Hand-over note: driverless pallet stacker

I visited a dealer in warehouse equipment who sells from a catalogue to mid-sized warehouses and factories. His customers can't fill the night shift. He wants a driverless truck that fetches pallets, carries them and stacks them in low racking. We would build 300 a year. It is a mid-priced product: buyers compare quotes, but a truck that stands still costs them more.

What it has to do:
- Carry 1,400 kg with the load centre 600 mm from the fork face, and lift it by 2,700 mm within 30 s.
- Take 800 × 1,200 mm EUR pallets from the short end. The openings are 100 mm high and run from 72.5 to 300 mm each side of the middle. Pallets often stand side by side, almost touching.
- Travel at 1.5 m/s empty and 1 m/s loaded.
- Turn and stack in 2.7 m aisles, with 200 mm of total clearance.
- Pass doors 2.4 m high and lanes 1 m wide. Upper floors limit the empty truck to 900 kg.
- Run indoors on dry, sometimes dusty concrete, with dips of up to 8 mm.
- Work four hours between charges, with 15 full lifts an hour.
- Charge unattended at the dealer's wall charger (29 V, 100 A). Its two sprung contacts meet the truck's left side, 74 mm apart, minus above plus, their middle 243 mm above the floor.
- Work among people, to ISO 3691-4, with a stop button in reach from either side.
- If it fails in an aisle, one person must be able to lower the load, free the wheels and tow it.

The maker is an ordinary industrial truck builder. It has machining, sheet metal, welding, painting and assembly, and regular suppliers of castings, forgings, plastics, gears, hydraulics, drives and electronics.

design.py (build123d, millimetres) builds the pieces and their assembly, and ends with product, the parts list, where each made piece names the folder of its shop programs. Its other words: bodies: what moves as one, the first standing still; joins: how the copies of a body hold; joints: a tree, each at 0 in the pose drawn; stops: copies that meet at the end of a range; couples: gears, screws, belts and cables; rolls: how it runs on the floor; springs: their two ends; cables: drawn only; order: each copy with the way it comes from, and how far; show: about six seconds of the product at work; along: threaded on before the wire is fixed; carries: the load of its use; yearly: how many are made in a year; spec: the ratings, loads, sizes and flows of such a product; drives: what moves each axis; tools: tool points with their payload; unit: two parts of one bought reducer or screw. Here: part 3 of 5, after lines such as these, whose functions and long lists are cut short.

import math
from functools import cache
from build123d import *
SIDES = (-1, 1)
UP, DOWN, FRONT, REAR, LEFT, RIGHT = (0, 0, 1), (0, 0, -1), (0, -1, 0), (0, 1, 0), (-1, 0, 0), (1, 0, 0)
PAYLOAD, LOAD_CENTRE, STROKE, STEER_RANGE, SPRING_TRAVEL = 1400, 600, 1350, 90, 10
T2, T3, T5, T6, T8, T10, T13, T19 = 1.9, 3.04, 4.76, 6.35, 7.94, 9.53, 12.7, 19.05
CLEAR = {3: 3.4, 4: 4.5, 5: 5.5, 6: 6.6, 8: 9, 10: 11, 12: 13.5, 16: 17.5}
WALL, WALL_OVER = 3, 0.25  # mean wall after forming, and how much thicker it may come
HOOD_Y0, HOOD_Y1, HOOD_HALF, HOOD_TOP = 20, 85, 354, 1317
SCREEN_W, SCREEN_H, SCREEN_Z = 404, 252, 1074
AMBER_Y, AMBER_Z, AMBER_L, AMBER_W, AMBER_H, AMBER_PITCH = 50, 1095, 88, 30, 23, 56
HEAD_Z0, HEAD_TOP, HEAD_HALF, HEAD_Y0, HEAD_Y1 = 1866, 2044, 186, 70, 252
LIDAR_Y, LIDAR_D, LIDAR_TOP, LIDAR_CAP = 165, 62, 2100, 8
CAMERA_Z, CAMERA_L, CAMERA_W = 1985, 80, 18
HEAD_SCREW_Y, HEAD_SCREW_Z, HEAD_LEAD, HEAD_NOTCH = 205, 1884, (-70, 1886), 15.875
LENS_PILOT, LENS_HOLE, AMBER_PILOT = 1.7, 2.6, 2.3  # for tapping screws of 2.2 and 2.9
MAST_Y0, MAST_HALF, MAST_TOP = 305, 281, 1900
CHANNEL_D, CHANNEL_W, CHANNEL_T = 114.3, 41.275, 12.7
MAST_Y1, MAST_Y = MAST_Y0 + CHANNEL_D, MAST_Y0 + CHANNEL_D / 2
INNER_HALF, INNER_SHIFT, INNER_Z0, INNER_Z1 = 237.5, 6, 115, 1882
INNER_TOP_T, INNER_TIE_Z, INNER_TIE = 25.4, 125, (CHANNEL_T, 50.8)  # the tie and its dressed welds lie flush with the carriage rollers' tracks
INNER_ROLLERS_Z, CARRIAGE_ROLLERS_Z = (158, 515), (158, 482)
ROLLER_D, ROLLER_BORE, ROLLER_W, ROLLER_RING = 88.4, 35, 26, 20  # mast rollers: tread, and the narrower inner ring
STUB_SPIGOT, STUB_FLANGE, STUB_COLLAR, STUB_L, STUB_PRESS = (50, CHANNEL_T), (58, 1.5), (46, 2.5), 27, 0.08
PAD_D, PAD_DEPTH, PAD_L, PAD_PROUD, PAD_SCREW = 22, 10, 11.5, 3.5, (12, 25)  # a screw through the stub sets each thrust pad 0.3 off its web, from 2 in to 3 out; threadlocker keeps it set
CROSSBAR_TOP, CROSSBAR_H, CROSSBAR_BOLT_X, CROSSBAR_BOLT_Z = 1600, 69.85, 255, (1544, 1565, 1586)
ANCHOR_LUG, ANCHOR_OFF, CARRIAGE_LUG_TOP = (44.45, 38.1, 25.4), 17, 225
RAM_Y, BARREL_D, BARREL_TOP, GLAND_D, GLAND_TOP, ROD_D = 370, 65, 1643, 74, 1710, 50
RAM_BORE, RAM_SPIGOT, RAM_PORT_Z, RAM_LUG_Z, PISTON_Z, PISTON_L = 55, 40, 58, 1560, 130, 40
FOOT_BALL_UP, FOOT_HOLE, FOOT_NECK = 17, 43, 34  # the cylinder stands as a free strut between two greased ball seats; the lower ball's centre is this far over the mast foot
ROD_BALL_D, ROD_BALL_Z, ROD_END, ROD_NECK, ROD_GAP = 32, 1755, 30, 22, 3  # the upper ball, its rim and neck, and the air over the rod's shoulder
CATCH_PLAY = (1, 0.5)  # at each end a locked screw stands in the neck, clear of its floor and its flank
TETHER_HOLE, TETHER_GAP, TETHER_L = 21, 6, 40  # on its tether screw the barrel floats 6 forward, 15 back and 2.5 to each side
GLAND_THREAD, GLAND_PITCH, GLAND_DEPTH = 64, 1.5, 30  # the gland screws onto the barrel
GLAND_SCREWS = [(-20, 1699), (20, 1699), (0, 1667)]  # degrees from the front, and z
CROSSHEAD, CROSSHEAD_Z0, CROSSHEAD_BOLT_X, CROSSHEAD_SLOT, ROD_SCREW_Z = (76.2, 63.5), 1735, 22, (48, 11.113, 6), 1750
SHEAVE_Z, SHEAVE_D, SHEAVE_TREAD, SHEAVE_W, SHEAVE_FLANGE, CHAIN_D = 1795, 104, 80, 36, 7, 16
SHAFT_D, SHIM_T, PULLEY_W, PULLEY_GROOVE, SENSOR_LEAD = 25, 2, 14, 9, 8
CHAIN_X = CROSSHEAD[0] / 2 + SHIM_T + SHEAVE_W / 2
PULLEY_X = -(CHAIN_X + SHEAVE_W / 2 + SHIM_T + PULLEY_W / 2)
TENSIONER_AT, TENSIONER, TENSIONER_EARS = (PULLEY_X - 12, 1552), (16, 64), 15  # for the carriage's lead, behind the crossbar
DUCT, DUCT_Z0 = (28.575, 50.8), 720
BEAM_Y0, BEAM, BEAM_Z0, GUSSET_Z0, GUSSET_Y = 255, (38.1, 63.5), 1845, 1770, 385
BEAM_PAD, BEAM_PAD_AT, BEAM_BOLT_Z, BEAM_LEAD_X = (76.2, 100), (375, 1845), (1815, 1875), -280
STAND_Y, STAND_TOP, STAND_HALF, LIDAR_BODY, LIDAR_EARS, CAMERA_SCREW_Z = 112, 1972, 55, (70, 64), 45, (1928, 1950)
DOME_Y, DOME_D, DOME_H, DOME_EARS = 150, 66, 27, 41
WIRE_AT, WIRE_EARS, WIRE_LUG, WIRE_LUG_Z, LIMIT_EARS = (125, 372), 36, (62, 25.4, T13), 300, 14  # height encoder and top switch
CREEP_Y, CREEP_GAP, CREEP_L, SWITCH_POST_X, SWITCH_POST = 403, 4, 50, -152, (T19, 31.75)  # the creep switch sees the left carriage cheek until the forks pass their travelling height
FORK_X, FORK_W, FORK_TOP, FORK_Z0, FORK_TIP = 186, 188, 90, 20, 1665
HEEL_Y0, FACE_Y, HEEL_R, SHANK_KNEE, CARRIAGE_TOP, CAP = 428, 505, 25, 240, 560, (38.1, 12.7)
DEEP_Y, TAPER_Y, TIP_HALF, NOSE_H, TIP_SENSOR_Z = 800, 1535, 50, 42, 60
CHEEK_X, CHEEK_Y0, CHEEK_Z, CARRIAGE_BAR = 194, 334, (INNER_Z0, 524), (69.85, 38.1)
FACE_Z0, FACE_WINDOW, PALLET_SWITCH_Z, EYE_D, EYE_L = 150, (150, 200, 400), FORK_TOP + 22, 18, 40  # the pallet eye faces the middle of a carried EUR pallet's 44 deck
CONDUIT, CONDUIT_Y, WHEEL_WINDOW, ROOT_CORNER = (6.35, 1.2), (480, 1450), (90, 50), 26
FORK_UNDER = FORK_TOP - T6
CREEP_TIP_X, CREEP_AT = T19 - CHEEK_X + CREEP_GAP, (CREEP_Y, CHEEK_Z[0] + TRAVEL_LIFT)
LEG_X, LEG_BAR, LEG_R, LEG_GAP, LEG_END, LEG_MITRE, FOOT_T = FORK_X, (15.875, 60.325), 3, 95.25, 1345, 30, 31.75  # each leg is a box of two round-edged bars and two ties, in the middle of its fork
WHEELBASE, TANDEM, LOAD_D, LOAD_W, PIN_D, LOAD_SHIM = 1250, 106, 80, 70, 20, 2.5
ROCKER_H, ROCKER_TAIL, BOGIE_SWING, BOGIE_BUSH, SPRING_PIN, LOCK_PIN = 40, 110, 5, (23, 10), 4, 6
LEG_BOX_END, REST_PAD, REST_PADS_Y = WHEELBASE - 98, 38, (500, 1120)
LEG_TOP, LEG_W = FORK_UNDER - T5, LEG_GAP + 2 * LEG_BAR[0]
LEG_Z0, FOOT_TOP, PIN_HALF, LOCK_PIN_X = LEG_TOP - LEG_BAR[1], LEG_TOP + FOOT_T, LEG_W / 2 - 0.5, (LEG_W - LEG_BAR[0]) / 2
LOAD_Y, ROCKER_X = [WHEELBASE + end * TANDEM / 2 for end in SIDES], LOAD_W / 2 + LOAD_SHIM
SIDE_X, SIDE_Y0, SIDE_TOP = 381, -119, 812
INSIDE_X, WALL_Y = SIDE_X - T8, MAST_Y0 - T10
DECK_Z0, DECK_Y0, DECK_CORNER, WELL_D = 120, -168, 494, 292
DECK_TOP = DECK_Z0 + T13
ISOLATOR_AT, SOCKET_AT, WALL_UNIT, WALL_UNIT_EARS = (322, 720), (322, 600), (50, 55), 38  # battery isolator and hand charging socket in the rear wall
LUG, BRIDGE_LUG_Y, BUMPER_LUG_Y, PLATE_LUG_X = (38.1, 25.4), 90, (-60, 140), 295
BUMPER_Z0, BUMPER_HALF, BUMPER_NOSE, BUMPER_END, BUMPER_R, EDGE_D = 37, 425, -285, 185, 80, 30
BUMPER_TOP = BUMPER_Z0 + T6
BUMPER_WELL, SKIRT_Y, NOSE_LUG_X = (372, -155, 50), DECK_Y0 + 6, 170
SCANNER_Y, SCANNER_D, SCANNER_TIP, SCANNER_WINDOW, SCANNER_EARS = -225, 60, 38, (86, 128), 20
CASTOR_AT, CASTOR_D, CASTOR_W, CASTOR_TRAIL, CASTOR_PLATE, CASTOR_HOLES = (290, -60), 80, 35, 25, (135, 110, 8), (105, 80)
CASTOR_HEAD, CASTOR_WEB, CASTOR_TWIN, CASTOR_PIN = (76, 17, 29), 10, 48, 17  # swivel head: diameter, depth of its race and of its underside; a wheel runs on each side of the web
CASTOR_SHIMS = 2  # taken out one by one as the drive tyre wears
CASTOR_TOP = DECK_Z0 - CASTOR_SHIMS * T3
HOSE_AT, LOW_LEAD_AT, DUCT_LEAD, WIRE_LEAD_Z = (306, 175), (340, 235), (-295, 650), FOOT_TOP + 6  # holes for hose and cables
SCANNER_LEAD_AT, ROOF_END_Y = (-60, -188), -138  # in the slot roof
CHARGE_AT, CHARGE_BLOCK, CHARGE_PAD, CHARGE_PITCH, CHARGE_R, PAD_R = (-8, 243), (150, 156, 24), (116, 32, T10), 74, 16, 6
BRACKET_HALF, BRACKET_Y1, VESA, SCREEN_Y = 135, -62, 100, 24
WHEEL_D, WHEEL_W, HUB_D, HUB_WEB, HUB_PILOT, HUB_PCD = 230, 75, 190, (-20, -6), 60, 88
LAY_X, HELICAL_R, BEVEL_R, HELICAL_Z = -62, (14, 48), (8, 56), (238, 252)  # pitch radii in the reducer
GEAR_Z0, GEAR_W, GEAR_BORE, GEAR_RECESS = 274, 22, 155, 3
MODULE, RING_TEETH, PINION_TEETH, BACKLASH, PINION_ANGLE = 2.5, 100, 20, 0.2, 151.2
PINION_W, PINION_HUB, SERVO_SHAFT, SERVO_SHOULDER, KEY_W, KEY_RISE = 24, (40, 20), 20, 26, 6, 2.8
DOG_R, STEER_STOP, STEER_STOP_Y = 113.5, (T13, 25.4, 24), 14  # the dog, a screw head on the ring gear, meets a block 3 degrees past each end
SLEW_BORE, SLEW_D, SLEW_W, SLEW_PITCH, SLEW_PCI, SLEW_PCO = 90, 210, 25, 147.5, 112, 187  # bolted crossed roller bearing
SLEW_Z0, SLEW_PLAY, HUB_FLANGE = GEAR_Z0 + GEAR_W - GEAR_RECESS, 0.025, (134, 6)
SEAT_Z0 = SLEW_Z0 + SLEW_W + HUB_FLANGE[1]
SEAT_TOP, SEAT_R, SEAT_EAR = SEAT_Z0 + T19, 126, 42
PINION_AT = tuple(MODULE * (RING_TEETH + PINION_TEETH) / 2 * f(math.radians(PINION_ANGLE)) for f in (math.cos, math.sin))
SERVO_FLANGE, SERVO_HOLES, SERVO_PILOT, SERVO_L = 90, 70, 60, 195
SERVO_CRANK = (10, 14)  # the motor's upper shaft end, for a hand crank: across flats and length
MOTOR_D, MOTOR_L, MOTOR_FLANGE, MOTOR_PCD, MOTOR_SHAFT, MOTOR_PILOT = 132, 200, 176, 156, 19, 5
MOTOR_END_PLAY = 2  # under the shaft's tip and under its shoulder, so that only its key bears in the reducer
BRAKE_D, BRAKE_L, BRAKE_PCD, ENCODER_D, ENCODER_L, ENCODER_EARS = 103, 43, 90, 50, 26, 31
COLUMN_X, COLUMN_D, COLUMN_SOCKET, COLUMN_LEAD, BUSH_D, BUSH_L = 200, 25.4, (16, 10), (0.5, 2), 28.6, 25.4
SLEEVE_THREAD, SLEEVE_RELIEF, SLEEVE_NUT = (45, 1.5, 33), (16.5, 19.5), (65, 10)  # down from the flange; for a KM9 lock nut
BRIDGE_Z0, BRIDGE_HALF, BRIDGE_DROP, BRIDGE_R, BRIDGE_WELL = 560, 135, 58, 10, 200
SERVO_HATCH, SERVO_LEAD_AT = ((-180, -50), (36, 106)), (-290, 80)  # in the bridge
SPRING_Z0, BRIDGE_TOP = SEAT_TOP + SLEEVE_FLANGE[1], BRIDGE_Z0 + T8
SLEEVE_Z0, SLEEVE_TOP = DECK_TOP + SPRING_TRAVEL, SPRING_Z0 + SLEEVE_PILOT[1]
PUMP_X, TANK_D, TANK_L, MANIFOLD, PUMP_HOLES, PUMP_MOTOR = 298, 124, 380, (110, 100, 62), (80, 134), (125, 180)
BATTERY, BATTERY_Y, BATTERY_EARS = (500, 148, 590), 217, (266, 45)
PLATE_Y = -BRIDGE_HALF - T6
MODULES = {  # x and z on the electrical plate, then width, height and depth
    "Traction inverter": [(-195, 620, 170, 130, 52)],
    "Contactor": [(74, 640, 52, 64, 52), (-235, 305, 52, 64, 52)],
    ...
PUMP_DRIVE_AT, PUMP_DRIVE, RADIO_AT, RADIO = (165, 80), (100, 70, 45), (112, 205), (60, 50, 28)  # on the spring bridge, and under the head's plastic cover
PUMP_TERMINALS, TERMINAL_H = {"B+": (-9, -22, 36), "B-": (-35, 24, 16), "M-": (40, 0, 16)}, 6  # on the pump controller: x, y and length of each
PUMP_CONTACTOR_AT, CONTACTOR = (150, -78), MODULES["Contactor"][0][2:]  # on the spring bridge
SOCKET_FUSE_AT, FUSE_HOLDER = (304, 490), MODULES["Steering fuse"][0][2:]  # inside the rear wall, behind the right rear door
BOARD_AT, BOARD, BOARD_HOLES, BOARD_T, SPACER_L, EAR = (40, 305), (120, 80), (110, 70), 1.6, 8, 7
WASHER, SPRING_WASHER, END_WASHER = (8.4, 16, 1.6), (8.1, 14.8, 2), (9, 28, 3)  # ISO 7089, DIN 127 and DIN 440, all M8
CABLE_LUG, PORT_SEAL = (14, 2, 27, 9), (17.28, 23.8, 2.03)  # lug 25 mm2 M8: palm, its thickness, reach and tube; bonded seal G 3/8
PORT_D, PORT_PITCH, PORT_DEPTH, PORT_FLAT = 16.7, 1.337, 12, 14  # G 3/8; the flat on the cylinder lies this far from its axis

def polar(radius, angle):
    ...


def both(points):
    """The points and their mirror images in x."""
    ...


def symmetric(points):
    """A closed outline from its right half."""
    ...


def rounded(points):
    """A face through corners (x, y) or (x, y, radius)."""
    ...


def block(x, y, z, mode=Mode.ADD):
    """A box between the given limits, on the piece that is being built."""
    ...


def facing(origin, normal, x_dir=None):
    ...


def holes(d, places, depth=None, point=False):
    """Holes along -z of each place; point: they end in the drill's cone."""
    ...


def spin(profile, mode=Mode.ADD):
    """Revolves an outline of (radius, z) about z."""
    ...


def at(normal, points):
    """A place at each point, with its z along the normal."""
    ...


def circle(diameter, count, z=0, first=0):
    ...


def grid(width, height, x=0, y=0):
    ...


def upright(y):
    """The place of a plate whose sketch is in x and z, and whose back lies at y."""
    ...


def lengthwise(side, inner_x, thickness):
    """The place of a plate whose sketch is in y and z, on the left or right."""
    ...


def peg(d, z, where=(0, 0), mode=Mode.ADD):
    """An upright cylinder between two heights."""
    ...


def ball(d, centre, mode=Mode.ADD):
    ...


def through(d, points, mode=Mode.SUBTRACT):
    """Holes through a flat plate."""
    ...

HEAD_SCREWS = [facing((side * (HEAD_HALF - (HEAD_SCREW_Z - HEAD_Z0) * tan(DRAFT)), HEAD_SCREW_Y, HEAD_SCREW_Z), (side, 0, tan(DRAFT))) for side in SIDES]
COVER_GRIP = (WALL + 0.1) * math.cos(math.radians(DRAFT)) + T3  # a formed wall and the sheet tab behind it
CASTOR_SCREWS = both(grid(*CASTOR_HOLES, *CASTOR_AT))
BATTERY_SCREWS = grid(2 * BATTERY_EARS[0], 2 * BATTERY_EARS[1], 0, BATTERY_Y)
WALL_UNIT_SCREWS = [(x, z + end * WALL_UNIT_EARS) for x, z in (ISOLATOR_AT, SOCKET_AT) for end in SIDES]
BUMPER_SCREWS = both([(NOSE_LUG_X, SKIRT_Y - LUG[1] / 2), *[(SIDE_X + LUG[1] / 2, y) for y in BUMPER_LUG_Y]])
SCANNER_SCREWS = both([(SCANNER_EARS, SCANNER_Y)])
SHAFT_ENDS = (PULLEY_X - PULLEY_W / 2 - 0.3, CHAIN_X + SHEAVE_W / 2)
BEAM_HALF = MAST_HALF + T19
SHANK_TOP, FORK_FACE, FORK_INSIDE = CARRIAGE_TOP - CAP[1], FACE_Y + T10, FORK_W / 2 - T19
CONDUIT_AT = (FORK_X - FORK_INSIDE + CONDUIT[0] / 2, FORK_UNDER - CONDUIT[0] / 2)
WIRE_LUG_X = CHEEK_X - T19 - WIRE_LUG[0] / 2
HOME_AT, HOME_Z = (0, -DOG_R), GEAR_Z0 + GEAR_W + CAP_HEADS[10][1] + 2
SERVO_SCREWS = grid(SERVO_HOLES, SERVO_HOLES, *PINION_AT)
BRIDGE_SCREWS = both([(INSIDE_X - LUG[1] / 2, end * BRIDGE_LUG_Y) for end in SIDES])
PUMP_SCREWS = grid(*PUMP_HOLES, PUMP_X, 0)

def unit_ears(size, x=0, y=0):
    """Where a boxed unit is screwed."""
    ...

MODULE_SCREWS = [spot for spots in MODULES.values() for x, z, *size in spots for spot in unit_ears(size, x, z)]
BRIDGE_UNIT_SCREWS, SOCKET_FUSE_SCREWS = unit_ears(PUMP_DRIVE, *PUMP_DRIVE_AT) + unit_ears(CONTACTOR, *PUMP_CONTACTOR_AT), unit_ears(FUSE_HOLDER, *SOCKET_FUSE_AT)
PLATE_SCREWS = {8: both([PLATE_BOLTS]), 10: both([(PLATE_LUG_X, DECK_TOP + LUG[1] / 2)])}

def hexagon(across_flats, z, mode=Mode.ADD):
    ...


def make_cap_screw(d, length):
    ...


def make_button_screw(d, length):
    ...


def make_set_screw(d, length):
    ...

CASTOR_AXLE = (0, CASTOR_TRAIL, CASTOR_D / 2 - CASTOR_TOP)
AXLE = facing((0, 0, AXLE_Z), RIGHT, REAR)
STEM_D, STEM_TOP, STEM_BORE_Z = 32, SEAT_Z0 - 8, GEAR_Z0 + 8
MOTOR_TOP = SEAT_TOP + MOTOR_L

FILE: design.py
def make_motor_rotor():
    tip, shoulder = (z + MOTOR_END_PLAY - SEAT_TOP for z in (STEM_BORE_Z, STEM_TOP))
    top, r = MOTOR_L + BRAKE_L, MOTOR_SHAFT / 2
    with BuildPart() as rotor:
        spin([(0, tip), (r - 1, tip), (r, tip + 1), (r, shoulder), (12.5, shoulder), (12.5, 40), (35, 40), (35, MOTOR_L - 40), (12.5, MOTOR_L - 40), (12.5, MOTOR_L),
              (r, MOTOR_L), (r, MOTOR_L + 22), (5, MOTOR_L + 22), (5, top + 20), (0, top + 20)])
        for z in ((tip + 3, tip + 28), (MOTOR_L + 2, MOTOR_L + 20)):
            block((0, r + KEY_RISE - 0.3), (-KEY_W / 2, KEY_W / 2), z)  # DIN 6885 keys
    return rotor.part


def make_brake_body():
    with BuildPart() as brake:
        spin([(39, 0), (BRAKE_D / 2, 0), (BRAKE_D / 2, BRAKE_L - 2), (BRAKE_D / 2 - 2, BRAKE_L), (8, BRAKE_L), (8, 24), (16, 24), (16, 7.1), (39, 7.1)])
        block((BRAKE_D / 2 - 4, BRAKE_D / 2 + 14), (-8, 8), (22, 36))  # hand release
        peg(8, (36, 100), (BRAKE_D / 2 + 8, 0))
        peg(18, (100, 125), (BRAKE_D / 2 + 8, 0))
        through(5.3, circle(BRAKE_PCD, 3, first=90))
        holes(3, both([(ENCODER_EARS, 0, BRAKE_L)]), 8)
    return brake.part


def make_brake_disc():
    with BuildPart() as disc:
        spin([(MOTOR_SHAFT / 2, 0), (15, 0), (15, 0.1), (38, 0.1), (38, 7), (15, 7), (15, 20), (MOTOR_SHAFT / 2, 20)])
        block((0, MOTOR_SHAFT / 2 + KEY_RISE), (-KEY_W / 2, KEY_W / 2), (0, 20), Mode.SUBTRACT)
    return disc.part


def ears(reach, screw, width, thickness):
    """A mounting strap along x with a hole at each end."""
    with Locations((0, 0, thickness / 2)):
        Box(2 * reach, width, thickness)
    for side in SIDES:
        peg(width, (0, thickness), (side * reach, 0))
    through(CLEAR[screw], both([(reach, 0)]))


def make_wheel_encoder():
    with BuildPart() as encoder:
        peg(ENCODER_D, (0, ENCODER_L))
        ears(ENCODER_EARS, 3, 9, 2)
        peg(10.1, (0, 22), mode=Mode.SUBTRACT)
    return encoder.part


def make_servo_case():
    with BuildPart() as servo:
        with BuildSketch():
            RectangleRounded(SERVO_FLANGE, SERVO_FLANGE, 8)
        extrude(amount=10)
        peg(SERVO_PILOT - 0.05, (-4, 0))
        peg(80, (10, 75))
        with BuildSketch(Plane.XY.offset(75)):
            RectangleRounded(60, 60, 7)
        extrude(amount=SERVO_L - 75)
        block((-44, -30), (-6, 22), (SERVO_L - 60, SERVO_L - 30))  # socket for power and encoder
        hexagon(SERVO_CRANK[0], (SERVO_L, SERVO_L + SERVO_CRANK[1]))  # turns the wheel straight by hand, through the deck tray's opening
        through(CLEAR[6], grid(SERVO_HOLES, SERVO_HOLES))
        peg(SERVO_SHAFT + 0.1, (-4, 20), mode=Mode.SUBTRACT)
        peg(30.2, (19.9, 30.1), mode=Mode.SUBTRACT)
    return servo.part


PINION_Z0 = GEAR_Z0 - 1
SERVO_TIP = PINION_Z0 + 1 - SEAT_TOP


def make_servo_shaft():
    """A screw in its end draws the pinion against its shoulder."""
    with BuildPart() as shaft:
        peg(SERVO_SHAFT, (SERVO_TIP, 20))
        peg(SERVO_SHOULDER, (PINION_Z0 + PINION_W + PINION_HUB[1] - SEAT_TOP, -5))
        peg(30, (20, 30))
        block((0, SERVO_SHAFT / 2 + KEY_RISE - 0.3), (0.01 - KEY_W / 2, KEY_W / 2 - 0.01), (SERVO_TIP + 4, SERVO_TIP + 36))  # DIN 6885 key
        holes(8, at(DOWN, [(0, 0, SERVO_TIP)]), 20)
    return shaft.part


def make_slew_outer():
    p, h, c = SLEW_PITCH / 2, 7, SLEW_W / 2
    with BuildPart() as ring:
        spin([(p + 0.25, 0), (SLEW_D / 2 - 1, 0), (SLEW_D / 2, 1), (SLEW_D / 2, SLEW_W - 1), (SLEW_D / 2 - 1, SLEW_W), (p + 0.25, SLEW_W), (p + 0.25, c + h), (p + 0.25 + h, c), (p + 0.25, c - h)])
        through(CLEAR[8], circle(SLEW_PCO, 12))
        holes(14, circle(SLEW_PCO, 12, SLEW_W), 8.6)
    return ring.part


def make_slew_inner():
    p, h, c = SLEW_PITCH / 2, 7, SLEW_W / 2
    with BuildPart() as ring:
        spin([(SLEW_BORE / 2, 1), (SLEW_BORE / 2 + 1, 0), (p - 0.25, 0), (p - 0.25, c - h), (p, c - h), (p + h, c), (p, c + h), (p - 0.25, c + h), (p - 0.25, SLEW_W), (SLEW_BORE / 2 + 1, SLEW_W), (SLEW_BORE / 2, SLEW_W - 1)])
        through(8, circle(SLEW_PCI, 12))
    return ring.part


# Bought units of the lift

RAM_PORT = facing((0, RAM_Y - PORT_FLAT, RAM_PORT_Z), FRONT)

PUMP_PORT = facing((HOSE_AT[0], MANIFOLD[1] / 2, BRIDGE_TOP + 36), REAR)
ROD_GUIDE, FOOT_SCREW_Z, RAM_LUG_FACE = ROD_D / 2 + 0.05, LEG_TOP + FOOT_T / 2, MAST_Y0 + TETHER_GAP - RAM_Y


def make_cylinder_barrel():
    stop, spigot, centre, neck = PISTON_Z + PISTON_L + STROKE, RAM_SPIGOT / 2, FOOT_TOP + FOOT_BALL_UP, 5 + CATCH_PLAY[1]
    with BuildPart() as barrel:
        spin([(0, 42), (spigot - 1, 42), (spigot, 43), (spigot, FOOT_SCREW_Z - neck), (FOOT_NECK / 2, FOOT_SCREW_Z - neck), (FOOT_NECK / 2, FOOT_SCREW_Z + neck + 1), (spigot, FOOT_SCREW_Z + neck + 1),
              (spigot, centre), (BARREL_D / 2, centre), (BARREL_D / 2, BARREL_TOP), (GLAND_THREAD / 2, BARREL_TOP), (GLAND_THREAD / 2, BARREL_TOP + GLAND_DEPTH), (0, BARREL_TOP + GLAND_DEPTH)])
        ball(BARREL_D, (0, 0, centre))
        block((-15, 15), (RAM_LUG_FACE, 0), (RAM_LUG_Z - 12, RAM_LUG_Z + 12))
        spin([(0, RAM_PORT_Z - 4), (4, RAM_PORT_Z - 4), (4, PISTON_Z), (RAM_BORE / 2, PISTON_Z), (RAM_BORE / 2, stop), (ROD_GUIDE, stop), (ROD_GUIDE, GLAND_TOP), (0, GLAND_TOP)], Mode.SUBTRACT)
        holes(12, at(FRONT, [(0, RAM_LUG_FACE, RAM_LUG_Z)]), 22)
        block((-20, 20), (-RAM_SPIGOT, -PORT_FLAT), (42, RAM_PORT_Z + 16), Mode.SUBTRACT)  # 28 wide, for the bonded seal
        holes(PORT_D, [Pos(0, -RAM_Y, 0) * RAM_PORT], PORT_DEPTH + 4)
    return barrel.part


def make_cylinder_gland():
    r = GLAND_D / 2
    with BuildPart() as gland:
        spin([(ROD_GUIDE, BARREL_TOP), (r, BARREL_TOP), (r, GLAND_TOP - 3), (r - 3, GLAND_TOP), (ROD_GUIDE, GLAND_TOP)])
        peg(GLAND_THREAD, (BARREL_TOP, BARREL_TOP + GLAND_DEPTH + 3), mode=Mode.SUBTRACT)
        for angle, z in GLAND_SCREWS:  # two locking screws and the bleed screw
            with Locations(facing((0, 0, z), (*polar(1, angle - 90), 0))):
                peg(10, (r - 3, r + 4))
                peg(5, (r + 1, r + 4), mode=Mode.SUBTRACT)
    return gland.part


def make_cylinder_rod():
    """A plunger: it seals in the gland, and oil passes its fluted piston, which only guides and stops it."""
    piston, shoulder, rim = RAM_BORE / 2 - 0.05, CROSSHEAD_Z0 - ROD_GAP, ROD_SCREW_Z + 6 + CATCH_PLAY[1]
    with BuildPart() as rod:
        ball(ROD_BALL_D, (0, 0, ROD_BALL_Z))
        peg(ROD_END, (rim, rim + ROD_BALL_D), mode=Mode.INTERSECT)
        spin([(0, PISTON_Z), (piston, PISTON_Z), (piston, PISTON_Z + PISTON_L), (ROD_D / 2, PISTON_Z + PISTON_L), (ROD_D / 2, shoulder), (ROD_NECK / 2, shoulder, 4), (ROD_NECK / 2, rim), (0, rim)])
        holes(4, circle(RAM_BORE, 8, PISTON_Z + PISTON_L, 22.5), PISTON_L)
    return rod.part


def make_hose_fitting():
    with BuildPart() as fitting:
        hexagon(24, (0, 12))
        peg(PORT_D, (-PORT_DEPTH, 0))
        peg(17, (12, 30))
        through(5, [(0, 0)])
    return fitting.part


PRESSURE_SENSOR_Y, RELIEF_X, BLOCKING_X, BLOCKING_D = -34, 19, -13, 32  # on the manifold


def make_power_unit():
    (width, depth, height), (motor_d, motor_l) = MANIFOLD, PUMP_MOTOR
    with BuildPart() as unit:
        spin([(0, -TANK_L), (TANK_D / 2, -TANK_L, 18), (TANK_D / 2, 0), (0, 0)])
        with BuildSketch():
            RectangleRounded(width, PUMP_HOLES[1] + 22, 8)
        extrude(amount=10)
        block((-width / 2, width / 2), (-depth / 2, depth / 2), (10, height))
        spin([(0, height), (motor_d / 2, height), (motor_d / 2, height + motor_l, 10), (0, height + motor_l)])
        block((-motor_d / 2 - 36, -40), (-26, 26), (height + 80, height + 140))  # terminal box
        with Locations(facing((-width / 2, 0, 36), LEFT)):
            peg(36, (0, 48))  # proportional lowering valve
        with Locations(facing((-width / 2, PRESSURE_SENSOR_Y, 36), LEFT)):
            peg(19, (0, 48))  # pressure sensor
        with Locations(facing((width / 2, 0, 36), RIGHT)):
            peg(24, (0, 14))  # knob that lowers the forks without power
        with Locations(facing((BLOCKING_X, -depth / 2, 36), FRONT)):
            peg(BLOCKING_D, (0, 48))  # blocking valve, shut without power, between the port and the lowering valve
        with Locations(facing((RELIEF_X, -depth / 2, 36), FRONT)):
            peg(22, (0, 20))  # relief valve
        holes(CLEAR[8], [(*p, 10) for p in grid(*PUMP_HOLES)], 10)
        holes(PORT_D, [Pos(-PUMP_X, 0, -BRIDGE_TOP) * PUMP_PORT], PORT_DEPTH + 4)
    return unit.part


ANCHOR_STUD, ANCHOR_TOP = (-47, 30), 70


def make_chain_anchor():
    with BuildPart() as anchor:
        peg(16, ANCHOR_STUD)
        block((-14, 14), (-10, 10), (ANCHOR_STUD[1], ANCHOR_TOP))
        block((-9, 9), (-10, 10), (ANCHOR_TOP - 24, ANCHOR_TOP), Mode.SUBTRACT)
        with Locations(facing((0, 0, ANCHOR_TOP - 12), RIGHT)):
            Cylinder(3, 34)  # chain pin
    return anchor.part


# Bought sensors, controls and lamps

BATTERY_TOP = DECK_TOP + BATTERY[2]
BATTERY_POSTS, BATTERY_HANDLE_X = {"plus": 122, "minus": -122, "can": -40}, 205


def make_battery():
    width, depth, height = BATTERY
    with BuildPart() as battery:
        with BuildSketch():
            RectangleRounded(width, depth, 6)
        extrude(amount=height)
        block((-BATTERY_EARS[0] - 13, BATTERY_EARS[0] + 13), (-depth / 2 + 8, depth / 2 - 8), (0, 4))
        holes(CLEAR[8], [(*p, 4) for p in grid(2 * BATTERY_EARS[0], 2 * BATTERY_EARS[1])], 4)
        for x in BATTERY_POSTS.values():
            block((x - 28, x + 28), (-15, 15), (height, height + 24))  # shrouded terminals, and the socket of the cell monitor
        for x in (-BATTERY_HANDLE_X, BATTERY_HANDLE_X):
            block((x - 40, x + 40), (-6, 6), (height, height + 36))  # lifting handles, whose slings pass beside the head
            block((x - 30, x + 30), (-6, 6), (height, height + 26), Mode.SUBTRACT)
    return battery.part


def make_wall_unit(handle):
    """The isolator, with a handle, or the charging socket, with a cap."""
    d, depth = WALL_UNIT
    with BuildPart() as unit:
        spin([(0, -depth), (d / 2, -depth), (d / 2, 0), (d / 2 + 4, 0), (d / 2 + 4, 10 if handle else 22, 3), (0, 10 if handle else 22)])
        ears(WALL_UNIT_EARS, 5, 14, 4)
        if handle:
            block((-6, 6), (-d / 2, d / 2), (10, 38))
    return unit.part


def make_module(name, fins=0):
    return make_boxed_unit(MODULES[name][0][2:], fins)


def make_boxed_unit(size, fins=0):
    """A box on two ears, with a plug strip above and below."""
    width, height, depth = size
    with BuildPart() as unit:
        with BuildSketch():
            RectangleRounded(width, height, 5)
        extrude(amount=depth)
        chamfer(unit.edges().group_by(Axis.Z)[-1], 2)
        block((-width / 2 - 2 * EAR, width / 2 + 2 * EAR), (-height / 2, height / 2), (0, 4))
        block((7 - width / 2, width / 2 - 7), (-height / 2 - 6, height / 2 + 6), (8, 26))
        holes(CLEAR[4], [(*p, 4) for p in unit_ears(size)], 4)
        if fins:
            with Locations((0, 0, depth)):
                with GridLocations((width - 16) / fins, 0, fins, 1):
                    Box((width - 16) / fins / 2, height, 16, mode=Mode.SUBTRACT)
    return unit.part


def make_pump_controller():
    """B+ takes two lugs: the feed, and the motor's plus, by which the motor's current freewheels."""
    with BuildPart() as controller:
        add(make_boxed_unit(PUMP_DRIVE))
        for x, y, length in PUMP_TERMINALS.values():
            block((x - length / 2, x + length / 2), (y - 8, y + 8), (PUMP_DRIVE[2], PUMP_DRIVE[2] + TERMINAL_H))
    return controller.part


def make_screen():
    depth = HOOD_Y1 - T3 - SCREEN_Y
    with BuildPart() as screen:
        with BuildSketch():
            RectangleRounded(SCREEN_W - 30, SCREEN_H - 30, 6)
        extrude(amount=depth - 10)
        with BuildSketch(Plane.XY.offset(depth - 10)):
            RectangleRounded(SCREEN_W, SCREEN_H, 6)
        extrude(amount=10)
        with BuildSketch(Plane.XY.offset(depth)):
            Rectangle(SCREEN_W - 36, SCREEN_H - 36)
        extrude(amount=-1, mode=Mode.SUBTRACT)
        holes(4, at(DOWN, [(*p, 0) for p in grid(VESA, VESA)]), 10)  # VESA 100
    return screen.part


def make_push_button():
    with BuildPart() as button:
        spin([(0, -42), (10, -42), (10, -16), (11, -16), (11, 0), (14.75, 0), (14.75, 9, 1.5), (11.5, 9), (11.5, 8), (10.8, 8), (10.8, 11, 1.5), (0, 11)])
    return button.part


def make_selector():
    with BuildPart() as selector:
        add(make_push_button())
        block((-3.5, 3.5), (-10, 10), (10, 22))
    return selector.part


def make_button_nut(d):
    with BuildPart() as nut:
        peg(d + 7, (0, 6))
        through(d, [(0, 0)])
        through(2.6, circle(d + 7, 8))
    return nut.part


STOPS = {22: (29.5, 11, 48, 20, 36), 16: (20, 6, 32, 17, 27)}  # by barrel: collar, its height, head, its height, top


def make_stop_body(d):
    collar, height = STOPS[d][:2]
    with BuildPart() as body:
        spin([(0, -1.9 * d), (d / 2 - 1, -1.9 * d), (d / 2 - 1, -16), (d / 2, -16), (d / 2, 0), (collar / 2, 0), (collar / 2, height, 1), (0.35 * d, height), (0.35 * d, -4), (0, -4)])
    return body.part


def make_stop_head(d):
    _, _, head, height, top = STOPS[d]
    with BuildPart() as mushroom:
        spin([(0, 1), (0.35 * d, 1), (0.35 * d, top - height), (head / 2, top - height, 1.5), (head / 2, top, 0.42 * height), (0, top)])
    return mushroom.part


def make_amber_lamp():
    with BuildPart() as lamp:
        loft([Pos(0, 0, z) * rounded(symmetric([(AMBER_L / 2 - lean, lean / 3 - AMBER_W / 2, 5), (AMBER_L / 2 - lean, AMBER_W / 2 - lean / 3, 5)])) for z, lean in ((0, 0), (AMBER_H, 7))], ruled=True)
        holes(AMBER_PILOT, at(DOWN, both([(AMBER_PITCH / 2, 0, 0)])), 10)
    return lamp.part


def make_lidar_body():
    side, height = LIDAR_BODY
    with BuildPart() as body:
        with BuildSketch():
            RectangleRounded(side, side, 10)
        extrude(amount=height)
        ears(LIDAR_EARS, 5, 14, 4)
    return body.part


def make_lidar_window():
    with BuildPart() as window:
        peg(LIDAR_D, (LIDAR_BODY[1], LIDAR_TOP - LIDAR_CAP - STAND_TOP))
    return window.part


def make_lidar_cap():
    top = LIDAR_TOP - STAND_TOP
    with BuildPart() as cap:
        spin([(0, top - LIDAR_CAP), (LIDAR_D / 2, top - LIDAR_CAP), (LIDAR_D / 2, top, 4), (0, top)])
    return cap.part


def make_camera():
    with BuildPart() as camera:
        with BuildSketch():
            with Locations((0, (CAMERA_SCREW_Z[0] - 10 + CAMERA_Z + CAMERA_L / 2 + 4) / 2)):
                RectangleRounded(28, CAMERA_Z + CAMERA_L / 2 + 14 - CAMERA_SCREW_Z[0], 10)
        extrude(amount=28)
        holes(12, [(0, CAMERA_Z + v, 28) for v in (-26, 0, 26)], 1)
        holes(4, at(DOWN, [(0, z, 0) for z in CAMERA_SCREW_Z]), 10)
    return camera.part


def make_dome_lidar():
    with BuildPart() as dome:
        spin([(0, 0), (DOME_D / 2, 0), (DOME_D / 2, 12), (DOME_D / 2 - 8, DOME_H, 6), (0, DOME_H)])
        ears(DOME_EARS, 4, 11, 3)
    return dome.part


def make_scanner_body():
    with BuildPart() as body:
        peg(SCANNER_D + 2, (0, SCANNER_WINDOW[0] - BUMPER_TOP))
        holes(6, at(DOWN, both([(SCANNER_EARS, 0, 0)])), 14)
    return body.part


def make_scanner_window():
    z0, z1 = (z - BUMPER_TOP for z in SCANNER_WINDOW)
    with BuildPart() as window:
        spin([(0, z0), (SCANNER_D / 2, z0), (SCANNER_D / 2, z0 + 4), (SCANNER_TIP / 2 + 5, z0 + 12), (SCANNER_TIP / 2, z1 - 4, 3), (0, z1 - 4)])
    return window.part


def make_barrel_sensor(d, length):
    with BuildPart() as sensor:
        spin([(0, -length), (d / 2 - 2, -length), (d / 2 - 2, 8 - length), (d / 2, 8 - length), (d / 2, -0.5), (d / 2 - 0.5, 0), (0, 0)])
    return sensor.part


def make_wire_encoder():
    with BuildPart() as encoder:
        with BuildSketch():
            RectangleRounded(54, 54, 6)
        extrude(amount=62)
        peg(12, (62, 72))
        ears(WIRE_EARS, 5, 13, 4)
    return encoder.part


def make_lead_tensioner():
    d, length = TENSIONER
    with BuildPart() as tensioner:
        ears(TENSIONER_EARS, 4, 10, 4)
        block((-5, 5), (-5, 5), (4, ANCHOR_OFF))
        with Locations(facing((0, 0, ANCHOR_OFF), FRONT)):
            peg(d, (-8, length))
    return tensioner.part


def make_top_switch():
    with BuildPart() as switch:
        Box(2 * LIMIT_EARS + 14, T19 + 4, 22, align=(Align.CENTER, Align.CENTER, Align.MIN))
        through(CLEAR[4], both([(LIMIT_EARS, 0)]))
    return switch.part


# Where each copy stands, which body it belongs to, and in which order it is put in

PLACES, BODIES = {}, {"chassis": []}
SCREW_KINDS = {"Cap": ("ISO4762", make_cap_screw), "Button": ("ISO7380", make_button_screw), "Set": ("ISO4026", make_set_screw)}
SCREWS = {}


def lay(piece, places, body="chassis"):
    """Lists copies of a piece, and gives their names."""
    known = PLACES.setdefault(piece, [])
    names = [f"{piece}-{len(known) + k + 1}" for k in range(len(places))]
    known += [p if isinstance(p, Location) else Pos(*p) for p in places]
    BODIES.setdefault(body, []).extend(names)
    return names


def normal(place, sign=1):
    return tuple(round(sign * v, 5) for v in Plane(place).z_dir)


def put(names, way=UP, travel=100):
    return [{"put": names, "from": way, "travel": travel}]


def fit(piece, places, body="chassis", way=None, travel=100):
    """A step for each way that the copies come from: along their own z, unless a way is given."""
    names, ways = lay(piece, places, body), {}
    for name, place in zip(names, PLACES[piece][-len(names):]):
        ways.setdefault(way or normal(place), []).append(name)
    return [step for way, some in ways.items() for step in put(some, way, travel)]


def screw(kind, d, length, places, body="chassis"):
    SCREWS[f"{kind} screw M{d}x{length}"] = (kind, d, length)
    return fit(f"{kind} screw M{d}x{length}", places, body, travel=length + 15)


def group(name, steps, way=UP, travel=100, path=None):
    return [{"group": name, "steps": steps}, {"put": ["@" + name], **({"path": path} if path else {"from": way, "travel": travel})}]


def lifted(points, z):
    return [(*p[:2], z) for p in points]


def within(places, depth):
    """The same places on the far side of a wall, looking the other way."""
    return [place * Pos(0, 0, -depth) * Rot(180, 0, 0) for place in places]


def turned(side):
    return Rot(0, 0, 90 - 90 * side)


def chassis_steps():
    steps = fit("Main deck", [(0, 0, DECK_Z0)])
    steps += fit("Front skirt", [(0, 0, BUMPER_TOP)], way=DOWN) + fit("Rear wall", [upright(MAST_Y0)], way=REAR)
    steps += fit("Lug", [facing((side * PLATE_LUG_X, -BRIDGE_HALF, DECK_TOP + LUG[1] / 2), FRONT, RIGHT) for side in SIDES], way=UP)
    for side in SIDES:
        steps += fit("Side frame", [lengthwise(side, INSIDE_X, T8)], way=(side, 0, 0))
        steps += fit("Lug", [facing((side * (INSIDE_X - LUG[1] / 2), end * BRIDGE_LUG_Y, BRIDGE_Z0), UP, REAR) for end in SIDES], way=(-side, 0, 0))
        steps += fit("Lug", [facing((side * (SIDE_X + LUG[1] / 2), y, BUMPER_TOP), DOWN, REAR) for y in BUMPER_LUG_Y], way=(side, 0, 0))
    steps += fit("Mast foot", [(0, MAST_Y, LEG_TOP)], way=REAR) + fit("Switch post", [(SWITCH_POST_X, CREEP_Y, FOOT_TOP)])
    for side in SIDES:
        steps += fit("Leg bar", [Pos(0, MAST_Y0, LEG_Z0) * lengthwise(side, x, LEG_BAR[0]) for x in (LEG_X - LEG_W / 2, LEG_X + LEG_GAP / 2)], way=DOWN)
    for z in (LEG_TOP - T13, LEG_Z0):
        steps += fit("Leg tie", both([(LEG_X, (MAST_Y0 + LEG_BOX_END) / 2, z)]), way=DOWN)
    steps += fit("Rest pad", both([(LEG_X, y, LEG_TOP) for y in REST_PADS_Y]))
    for side, hand in zip(SIDES, ("Left", "Right")):
        steps += fit(f"{hand} outer channel", [Pos(side * MAST_HALF, MAST_Y, FOOT_TOP) * turned(side)], way=REAR, travel=150)
        steps += fit("Beam pad", [facing((side * MAST_HALF, *BEAM_PAD_AT), (side, 0, 0), (0, side, 0))])
    steps += fit("Cable duct", [(-MAST_HALF - DUCT[0] / 2, MAST_Y1 - DUCT[1] / 2, DUCT_Z0)], way=LEFT)
    steps += fit("Lug", [facing((side * NOSE_LUG_X, SKIRT_Y - LUG[1] / 2, BUMPER_TOP), DOWN, RIGHT) for side in SIDES], way=FRONT) + fit("Slot roof", [(0, 0, DECK_TOP - T3)], way=FRONT)
    steps += fit("Sheet grommet", [(*SCANNER_LEAD_AT, DECK_TOP)], travel=25) + fit("Wire grommet", at(FRONT, both([(WIRE_AT[0], WALL_Y, WIRE_LEAD_Z)])), travel=25)
    return steps + fit("Deck grommet", lifted([HOSE_AT, LOW_LEAD_AT], DECK_TOP), travel=25) + fit("Wall grommet", at(FRONT, [(DUCT_LEAD[0], WALL_Y, DUCT_LEAD[1])]), travel=25)


LOAD_AXLES = [("left" if x < 0 else "right", facing((x, y, z), RIGHT, REAR)) for x, y, z in both([(LEG_X, y, LOAD_D / 2) for y in LOAD_Y])]
BOGIE_AXLES = {hand: facing((side * LEG_X, WHEELBASE, LOAD_D / 2), RIGHT, REAR) for side, hand in zip(SIDES, ("left", "right"))}
CASTOR_WHEELS = [(f"{hand} castor wheel {k}", f"{hand} castor") for hand in ("left", "right") for k in (1, 2)]


def bearing(number, place, fixed, turning, way):
    return put(lay(f"Bearing {number} inner", [place], fixed) + lay(f"Bearing {number} outer", [place], turning), way, 40)


def bogie_steps(hand):
    bogie, pivot = f"{hand} bogie", BOGIE_AXLES[hand]
    axles = {f"load roller {k}": axle for k, (leg, axle) in enumerate(LOAD_AXLES, 1) if leg == hand}

    def rocker(side):
        plate = fit("Bogie rocker", [pivot * Pos(0, 0, side * (ROCKER_X + T10 / 2) - T10 / 2)], bogie)
        plate += fit("Bogie bush", [pivot * Pos(0, 0, side * (ROCKER_X + T10 - BOGIE_BUSH[1] / 2) - BOGIE_BUSH[1] / 2)], bogie, (side, 0, 0), 20)
        return group(f"{bogie} rocker {side + 2}", plate, (side, 0, 0), 30)

    steps = rocker(-1) + fit("Roller pin", list(axles.values()), bogie, travel=30) + fit("Roller shim", [axle * Pos(0, 0, -ROCKER_X) for axle in axles.values()], bogie)
    for body, axle in axles.items():
        inside = fit("Load roller", [axle], body) + bearing(6204, axle * Pos(0, 0, -LOAD_W / 2), bogie, body, LEFT)
        inside += fit("Roller spacer", [axle * Pos(0, 0, 14 - LOAD_W / 2)], bogie) + bearing(6204, axle * Pos(0, 0, LOAD_W / 2 - 14), bogie, body, RIGHT)
        steps += group(body, inside, RIGHT)
    steps += fit("Roller shim", [axle * Pos(0, 0, LOAD_W / 2) for axle in axles.values()], bogie, travel=30) + rocker(1)
    steps += fit("Spring pin", [(pivot.position.X + side * (ROCKER_X + T10 / 2), y, (LOAD_D - ROCKER_H) / 2) for side in SIDES for y in LOAD_Y], bogie, travel=50)
    out = LEFT if hand == "left" else RIGHT
    steps = group(bogie, steps, REAR, 260) + fit("Bogie pin", [facing(pivot.position, out, REAR)], travel=150)
    return steps + fit("Lock pin", [(out[0] * (LEG_X + LOCK_PIN_X), WHEELBASE, (LOAD_D - ROCKER_H) / 2)], travel=70)


def wheel_steps():
    steps = bogie_steps("left") + bogie_steps("right")
    for k in range(CASTOR_SHIMS):
        steps += fit("Castor shim", both([(*CASTOR_AT, DECK_Z0 - (k + 1) * T3)]), way=DOWN)
    for side, hand in zip(SIDES, ("left", "right")):
        top = Pos(side * CASTOR_AT[0], CASTOR_AT[1], CASTOR_TOP)
        wheels = [name for k, way in enumerate((LEFT, RIGHT), 1) for name in lay("Castor wheel", [top * facing(CASTOR_AXLE, way) * Pos(0, 0, CASTOR_TWIN / 2)], f"{hand} castor wheel {k}")]
        steps += put(lay("Castor plate", [top]) + lay("Castor fork", [top], f"{hand} castor") + wheels, DOWN, 130)
    steps += screw("Cap", 10, 25, at(DOWN, lifted(CASTOR_SCREWS, CASTOR_TOP - CASTOR_PLATE[2])))
    scanner = [(0, SCANNER_Y, BUMPER_TOP)]
    bumper = fit("Bumper plate", [(0, 0, BUMPER_Z0)]) + fit("Safety edge", [(0, 0, BUMPER_Z0 + T6 / 2)], way=FRONT, travel=520)
    bumper += put(lay("Scanner body", scanner) + lay("Scanner window", scanner)) + screw("Cap", 6, 16, at(DOWN, lifted(SCANNER_SCREWS, BUMPER_Z0)))
    return steps + group("bumper", bumper, DOWN, 140) + screw("Button", 10, 25, at(DOWN, lifted(BUMPER_SCREWS, BUMPER_Z0)))


def port_steps(port, travel):
    return fit("Port seal", [port], travel=travel) + fit("Hose fitting", [port * Pos(0, 0, PORT_SEAL[2])], travel=travel)


def drive_steps():
    pinion = Pos(*PINION_AT, 0) * Rot(0, 0, PINION_ANGLE + 180 / PINION_TEETH)
    seat = fit("Drive seat", [(0, 0, SEAT_Z0)], "seat") + fit("Steering stop", both([(DOG_R + 0.5, STEER_STOP_Y + STEER_STOP[1] / 2, SEAT_Z0 - STEER_STOP[2])]), "seat", DOWN)
    seat += fit("Guide sleeve", both([(COLUMN_X, 0, SEAT_TOP)]), "seat", travel=220) + fit("Sleeve nut", both([(COLUMN_X, 0, SEAT_Z0 - SLEEVE_NUT[1])]), "seat", DOWN, 200)
    seat += fit("Guide bush", both([(COLUMN_X, 0, SLEEVE_TOP - BUSH_L - 1)]), "seat", travel=40) + fit("Guide bush", both([(COLUMN_X, 0, SLEEVE_Z0 + 1)]), "seat", DOWN, 40)
    seat += put(lay("Steering servo", [(*PINION_AT, SEAT_TOP)], "seat") + lay("Steering servo shaft", [Pos(0, 0, SEAT_TOP) * pinion], "pinion"))
    seat += screw("Cap", 6, 25, lifted(SERVO_SCREWS, SEAT_TOP + 10), "seat") + fit("Steering pinion", [Pos(0, 0, PINION_Z0) * pinion], "pinion", DOWN, 60)
    seat += fit("End washer", at(DOWN, [(*PINION_AT, PINION_Z0)]), "pinion", travel=20) + screw("Cap", 8, 20, at(DOWN, [(*PINION_AT, PINION_Z0 - END_WASHER[2])]), "pinion")
    seat += fit("Steering home switch", at(DOWN, [(*HOME_AT, HOME_Z)]), "seat", UP)
    seat += fit("Lock nut 12", [(*HOME_AT, SEAT_TOP)], "seat", travel=30)
    unit = put(lay("Reducer housing", [(0, 0, 0)], "swivel") + lay("Reducer input", [(0, 0, 0)], "rotor") + lay("Reducer lay shaft", [(LAY_X, 0, 0)], "lay shaft") + lay("Reducer output", [AXLE], "wheel"))
    unit += put(lay("Wheel centre", [AXLE], "wheel") + lay("Drive tyre", [AXLE], "wheel"), RIGHT, 160)
    unit += screw("Cap", 12, 30, [AXLE * Pos(*p) for p in circle(HUB_PCD, 5, HUB_WEB[1])], "wheel")
    unit += fit("Ring gear", [(0, 0, GEAR_Z0)], "swivel") + screw("Cap", 10, 20, [(*HOME_AT, GEAR_Z0 + GEAR_W)], "swivel")
    unit += put(lay("Steering bearing outer", [(0, 0, SLEW_Z0)], "swivel") + lay("Steering bearing inner", [(0, 0, SLEW_Z0)], "seat"))
    unit += screw("Cap", 8, 50, circle(SLEW_PCO, 12, SLEW_Z0 + SLEW_W - 8.6), "swivel") + fit("Bearing hub", [(0, 0, SLEW_Z0 + SLEW_W)], "seat")
    unit += group("seat", seat, UP, 150) + screw("Cap", 8, 45, circle(SLEW_PCI, 12, SEAT_TOP), "seat")
    unit += put(lay("Traction motor stator", [(0, 0, SEAT_TOP)], "seat") + lay("Traction motor rotor", [(0, 0, SEAT_TOP)], "rotor"), UP, 280)
    unit += screw("Cap", 8, 30, circle(MOTOR_PCD, 4, SEAT_TOP + 14, 45), "seat")
    unit += put(lay("Brake body", [(0, 0, MOTOR_TOP)], "seat") + lay("Brake disc", [(0, 0, MOTOR_TOP)], "rotor")) + screw("Cap", 5, 50, circle(BRAKE_PCD, 3, MOTOR_TOP + BRAKE_L, 90), "seat")
    unit += fit("Wheel encoder", [(0, 0, MOTOR_TOP + BRAKE_L)], "seat") + screw("Cap", 3, 8, both([(ENCODER_EARS, 0, MOTOR_TOP + BRAKE_L + 2)]), "seat")
    steps = fit("Socket fuse", [upright(WALL_Y) * Pos(*SOCKET_FUSE_AT)], travel=40) + screw("Cap", 4, 10, [upright(WALL_Y) * Pos(*p, 4) for p in SOCKET_FUSE_SCREWS])
    steps += fit("Guide column", both([(COLUMN_X, 0, DECK_TOP)]), travel=150) + fit("Shoulder screw", at(DOWN, both([(COLUMN_X, 0, DECK_Z0)])), travel=50)
    steps += group("drive unit", unit, UP, 900) + fit("Drive spring", both([(COLUMN_X, 0, SPRING_Z0)]), travel=250)
    bridge = fit("Spring bridge", [(0, 0, BRIDGE_Z0)]) + fit("Upper stop tube", both([(COLUMN_X, 0, SLEEVE_TOP + SPRING_TRAVEL)]), way=DOWN)
    steps += group("bridge", bridge, UP, 520) + fit("Bridge screw", lifted(BRIDGE_SCREWS, BRIDGE_TOP)) + screw("Cap", 12, 45, both([(COLUMN_X, 0, BRIDGE_TOP)]))
    steps += fit("Bridge grommet", [(*SERVO_LEAD_AT, BRIDGE_TOP)], travel=25)
    steps += fit("Pump controller", [(*PUMP_DRIVE_AT, BRIDGE_TOP)]) + fit("Pump contactor", [(*PUMP_CONTACTOR_AT, BRIDGE_TOP)]) + screw("Cap", 4, 10, lifted(BRIDGE_UNIT_SCREWS, BRIDGE_TOP + 4))
    pump = fit("Power unit", [(PUMP_X, 0, BRIDGE_TOP)]) + port_steps(PUMP_PORT, 30)
    return steps + group("power unit", pump, UP, 700) + screw("Cap", 8, 20, lifted(PUMP_SCREWS, BRIDGE_TOP + 10))


INNER_ROLLERS = [facing((side * INNER_HALF, MAST_Y, z), (side, 0, 0)) for side in SIDES for z in INNER_ROLLERS_Z]
CARRIAGE_ROLLERS = [facing((side * CHEEK_X, MAST_Y + INNER_SHIFT, z), (side, 0, 0)) for side in SIDES for z in CARRIAGE_ROLLERS_Z]
SHEAVE_AXLE = facing((0, RAM_Y, SHEAVE_Z), RIGHT)


def roller_steps(places, body):
    steps = screw("Set", *PAD_SCREW, within(places, PAD_SCREW[1] + PAD_L - PAD_PROUD - STUB_L), body) + fit("Thrust pad", [place * Pos(0, 0, STUB_L) for place in places], body, travel=20)
    for k, place in enumerate(places, 1):
        seat = [place * Pos(0, 0, STUB_COLLAR[1])]
        steps += put(lay("Mast roller inner", seat, body) + lay("Mast roller tyre", seat, f"{body} roller {k}"), normal(place), 40)
    return steps + fit("Circlip 35", [place * Pos(0, 0, STUB_COLLAR[1] + ROLLER_RING + 0.05) for place in places], body, travel=15)


def anchor_steps(y, top, body):
    steps = []
    for side in SIDES:
        spot = (side * CHAIN_X, y, top)
        steps += group(f"{body} anchor {side + 2}", fit("Chain anchor", [spot], body) + fit("Anchor nut", [spot], body, DOWN, 60), UP, 60)
    return steps + fit("Anchor nut", at(DOWN, both([(CHAIN_X, y, top - ANCHOR_LUG[2])])), body, travel=30)

def carriage_steps():
    body = "carriage"
    steps = fit("Carriage face", [upright(FORK_FACE)], body)
    for side in SIDES:
        steps += fit("Fork side", [lengthwise(side, x, T19) for x in (FORK_X - FORK_W / 2, FORK_X + FORK_INSIDE)], body, DOWN, 450)
    steps += fit("Fork top", both([(FORK_X, 0, FORK_UNDER)]), body, DOWN)
    steps += fit("Fork nose", both([(FORK_X, 0, FORK_UNDER - NOSE_H)]), body, DOWN) + fit("Fork conduit", at(REAR, both([(CONDUIT_AT[0], CONDUIT_Y[0], CONDUIT_AT[1])])), body, DOWN)
    steps += fit("Carriage cheek", [lengthwise(side, CHEEK_X - T19, T19) for side in SIDES], body, FRONT) + fit("Carriage cap", [(0, FACE_Y - CAP[0] / 2, SHANK_TOP)], body)
    steps += fit("Carriage bar", [(0, FACE_Y - CARRIAGE_BAR[0] / 2, CARRIAGE_LUG_TOP - CARRIAGE_BAR[1])], body, FRONT)
    steps += fit("Wire lug", [(WIRE_LUG_X, WIRE_AT[1], WIRE_LUG_Z)], body, LEFT, 30) + screw("Cap", 6, 12, at(DOWN, [(*WIRE_AT, WIRE_LUG_Z)]), body)
    anchor_y = FACE_Y - CARRIAGE_BAR[0] - ANCHOR_OFF
    steps += fit("Anchor lug", [Pos(side * CHAIN_X, anchor_y, CARRIAGE_LUG_TOP) * turned(-1) for side in SIDES], body, FRONT) + fit("Roller stub", CARRIAGE_ROLLERS, body, travel=30)
    steps += roller_steps(CARRIAGE_ROLLERS, body) + anchor_steps(anchor_y, CARRIAGE_LUG_TOP, body)
    eyes = [facing(point, REAR, RIGHT) for point in (*both([(FORK_X, FORK_TIP - 4, TIP_SENSOR_Z)]), (0, FORK_FACE, PALLET_SWITCH_Z))]
    return steps + fit("Photo eye", eyes, body, travel=50) + fit("Lock nut 18", within(eyes[:2], T6) + within(eyes[2:], T10), body, travel=40)


def lift_steps():
    body, y = "inner mast", MAST_Y + INNER_SHIFT
    mast = fit("Inner top bar", [(0, y, INNER_Z1)], body)
    for side, hand in zip(SIDES, ("Left", "Right")):
        mast += fit(f"{hand} inner channel", [Pos(side * INNER_HALF, y, INNER_Z0) * turned(side)], body, DOWN)
    mast += fit("Inner tie", [(0, y - CHANNEL_D / 2 + INNER_TIE[0] / 2, INNER_TIE_Z)], body, FRONT) + fit("Roller stub", INNER_ROLLERS, body, travel=30)
    mast += fit("Chain keeper", [Pos(0, RAM_Y, SHEAVE_Z) * lengthwise(side, CHAIN_X - T19 / 2, T19) for side in SIDES], body, DOWN) + roller_steps(INNER_ROLLERS, body)
    head = fit("Crosshead", [(0, RAM_Y, CROSSHEAD_Z0)], body) + fit("Sheave shaft", [SHEAVE_AXLE], body, travel=200)
    head += screw("Set", 8, 12, at(FRONT, [(0, RAM_Y - SHAFT_D / 2 - 12, SHEAVE_Z)]), body)
    for side, hand in zip(SIDES, ("left", "right")):
        middle, out = facing((side * CHAIN_X, RAM_Y, SHEAVE_Z), (side, 0, 0)), (side, 0, 0)
        sheave = fit("Sheave", [middle], f"{hand} sheave") + bearing(6305, middle * Pos(0, 0, -SHEAVE_W / 2), body, f"{hand} sheave", (-side, 0, 0))
        sheave += fit("Sheave shim", [middle * Pos(0, 0, -SHIM_T / 2)], body, travel=30) + bearing(6305, middle * Pos(0, 0, SHIM_T / 2), body, f"{hand} sheave", out)
        head += fit("Sheave shim", [middle * Pos(0, 0, -SHEAVE_W / 2 - SHIM_T)], body) + group(f"{hand} sheave", sheave, out)
    head += fit("Sheave shim", [SHEAVE_AXLE * Pos(0, 0, PULLEY_X + PULLEY_W / 2)], body, LEFT, 40) + fit("Cable pulley", [SHEAVE_AXLE * Pos(0, 0, PULLEY_X - 0.15)], "pulley", LEFT, 40)
    head += fit("Circlip 25", [facing((x + side * 0.05, RAM_Y, SHEAVE_Z), (side, 0, 0)) for side, x in zip(SIDES, SHAFT_ENDS)], body, travel=15)
    mast += group("crosshead", head, DOWN, 150) + screw("Cap", 12, 45, both([(CROSSHEAD_BOLT_X, RAM_Y, INNER_Z1 + INNER_TOP_T)]), body)
    mast += [{"put": lay("Cylinder barrel", [(0, RAM_Y, 0)]) + lay("Cylinder gland", [(0, RAM_Y, 0)]) + lay("Cylinder rod", [(0, RAM_Y, 0)], body), "path": [(0, 0, -40), (0, 200, 0)]}]
    mast += screw("Set", 12, 30, at(FRONT, [(0, RAM_Y - ROD_NECK / 2 - CATCH_PLAY[0] - 30, ROD_SCREW_Z)]), body)
    mast += fit("Rod screw nut", at(FRONT, [(0, RAM_Y - CROSSHEAD[1] / 2, ROD_SCREW_Z)]), body, travel=20) + group("carriage", carriage_steps(), DOWN, 620)
    steps = fit("Height encoder", [(*WIRE_AT, FOOT_TOP)]) + screw("Cap", 5, 12, [(WIRE_AT[0] + end * WIRE_EARS, WIRE_AT[1], FOOT_TOP + 4) for end in SIDES])
    steps += fit("Creep switch", at(LEFT, [(CREEP_TIP_X, *CREEP_AT)]), way=RIGHT, travel=50) + fit("Lock nut 18", at(RIGHT, [(SWITCH_POST_X + SWITCH_POST[0] / 2, *CREEP_AT)]), travel=40)
    steps += group("lift", mast, UP, MAST_TOP) + screw("Set", 10, 40, at(REAR, [(0, RAM_Y + FOOT_NECK / 2 + CATCH_PLAY[0] + 40, FOOT_SCREW_Z)]))
    steps += fit("Foot screw nut", at(REAR, [(0, MAST_Y1, FOOT_SCREW_Z)]), travel=20) + port_steps(RAM_PORT, 90)
    z0, front = CROSSBAR_TOP - CROSSBAR_H, MAST_Y0 - T19
    bar = fit("Crossbar", [Pos(0, 0, z0) * upright(MAST_Y0)]) + fit("Anchor lug", both([(CHAIN_X, MAST_Y0 + ANCHOR_OFF, CROSSBAR_TOP)]), way=REAR) + anchor_steps(MAST_Y0 + ANCHOR_OFF, CROSSBAR_TOP, "chassis")
    bar += fit("Top switch", [(0, front + T19 / 2, z0 - 22)], way=DOWN) + screw("Cap", 4, 30, at(DOWN, both([(LIMIT_EARS, front + T19 / 2, z0 - 22)])))
    tensioner = facing((TENSIONER_AT[0], MAST_Y0, TENSIONER_AT[1]), REAR, RIGHT)
    bar += fit("Lead tensioner", [tensioner]) + screw("Cap", 4, 10, [tensioner * Pos(end * TENSIONER_EARS, 0, 4) for end in SIDES])
    steps += group("crossbar", bar, FRONT) + screw("Cap", 10, 30, at(FRONT, both([(CROSSBAR_BOLT_X, front, z) for z in CROSSBAR_BOLT_Z])))
    return steps + fit("Tether screw", at(FRONT, [(0, RAM_Y + RAM_LUG_FACE - TETHER_L, RAM_LUG_Z)]), travel=70)


def head_steps():
    lidar = [(0, LIDAR_Y, STAND_TOP)]
    steps = fit("Beam", [facing((0, BEAM_Y0 + BEAM[0] / 2, BEAM_Z0 + BEAM[1] / 2), RIGHT, REAR)])
    for side in SIDES:
        steps += fit("Beam gusset", [lengthwise(side, BEAM_HALF, T8)], way=(side, 0, 0))
    steps += fit("Head plate", [(0, 0, HEAD_Z0)], way=FRONT) + fit("Lidar stand", [(0, 0, 0)])
    steps += fit("Clinch nut 5", within(HEAD_SCREWS, COVER_GRIP), travel=15) + fit("Clinch nut 4", both([(DOME_EARS, DOME_Y, HEAD_Z0)]), travel=15)
    steps += fit("Sheet grommet", [facing((BEAM_LEAD_X, BEAM_Y0 + BEAM[0] / 2, BEAM_Z0), DOWN), facing((HEAD_LEAD[0], BEAM_Y0, HEAD_LEAD[1]), FRONT)], travel=15)
    steps += fit("Camera", [upright(STAND_Y)]) + screw("Cap", 4, 12, at(REAR, [(0, STAND_Y + T6, z) for z in CAMERA_SCREW_Z]))
    steps += fit("Radio", [(*RADIO_AT, HEAD_Z0)]) + screw("Cap", 4, 8, lifted(unit_ears(RADIO, *RADIO_AT), HEAD_Z0 + 4))
    steps += put(lay("Lidar body", lidar) + lay("Lidar window", lidar) + lay("Lidar cap", lidar)) + screw("Cap", 5, 10, both([(LIDAR_EARS, LIDAR_Y, STAND_TOP + 4)]))
    steps += fit("Obstacle lidar", [facing((0, DOME_Y, HEAD_Z0 - T3), DOWN, RIGHT)]) + screw("Cap", 4, 8, at(DOWN, both([(DOME_EARS, DOME_Y, HEAD_Z0 - T3 - 3)])))
    steps += fit("Head cover", [(0, 0, 0)], travel=250) + screw("Button", 5, 10, [place * Pos(0, 0, WALL_OVER) for place in HEAD_SCREWS])
    return group("lidar bridge", steps, FRONT, 200) + screw("Cap", 10, 25, [facing((side * (BEAM_HALF + T8), BEAM_PAD_AT[0], z), (side, 0, 0)) for side in SIDES for z in BEAM_BOLT_Z])


def electrics_steps():
    face = upright(PLATE_Y)
    plate = fit("Electrical plate", [upright(-BRIDGE_HALF)])
    for name, spots in MODULES.items():
        plate += fit(name, [face * Pos(x, z) for x, z, *_ in spots])
    plate += screw("Cap", 4, 10, [face * Pos(*p, 4) for p in MODULE_SCREWS]) + fit("Board spacer", [face * Pos(*p) for p in grid(*BOARD_HOLES, *BOARD_AT)])
    plate += fit("Interface board", [face * Pos(*BOARD_AT, SPACER_L)]) + screw("Cap", 3, 16, [face * Pos(*p, SPACER_L + BOARD_T) for p in grid(*BOARD_HOLES, *BOARD_AT)])
    steps = fit("Battery", [(0, BATTERY_Y, DECK_TOP)], travel=740) + screw("Cap", 8, 16, lifted(BATTERY_SCREWS, DECK_TOP + 4))
    for name, (x, z) in (("Battery isolator", ISOLATOR_AT), ("Charging socket", SOCKET_AT)):
        steps += fit(name, [facing((x, MAST_Y0, z), REAR, UP)])
    steps += screw("Cap", 5, 12, at(REAR, [(x, MAST_Y0 + 4, z) for x, z in WALL_UNIT_SCREWS]))
    return steps + group("electrics", plate, FRONT, 200) + [step for d, points in PLATE_SCREWS.items() for step in screw("Button", d, 2 * d, [face * Pos(*p) for p in points])]


def stop_steps(d, place, panel):
    steps = put(lay(f"Stop button {d} body", [place]) + lay(f"Stop button {d} head", [place]), normal(place), 60)
    return steps + fit(f"Button nut {d}", [place * Pos(0, 0, -panel) * Rot(180, 0, 0)], travel=45)


BUTTONS = {"Green button": [(1, 1), (1, -1)], "Yellow button": [(2, -1)], "Grey button": [(3, -1)], "White button": [(4, -1)], "Buzzer": [(0, -1)], "Selector switch": [(2, 1), (3, 1)], "Key switch": [(4, 1)]}
CHARGE_BACK = facing((-SIDE_X - T2, *CHARGE_AT), LEFT, FRONT)
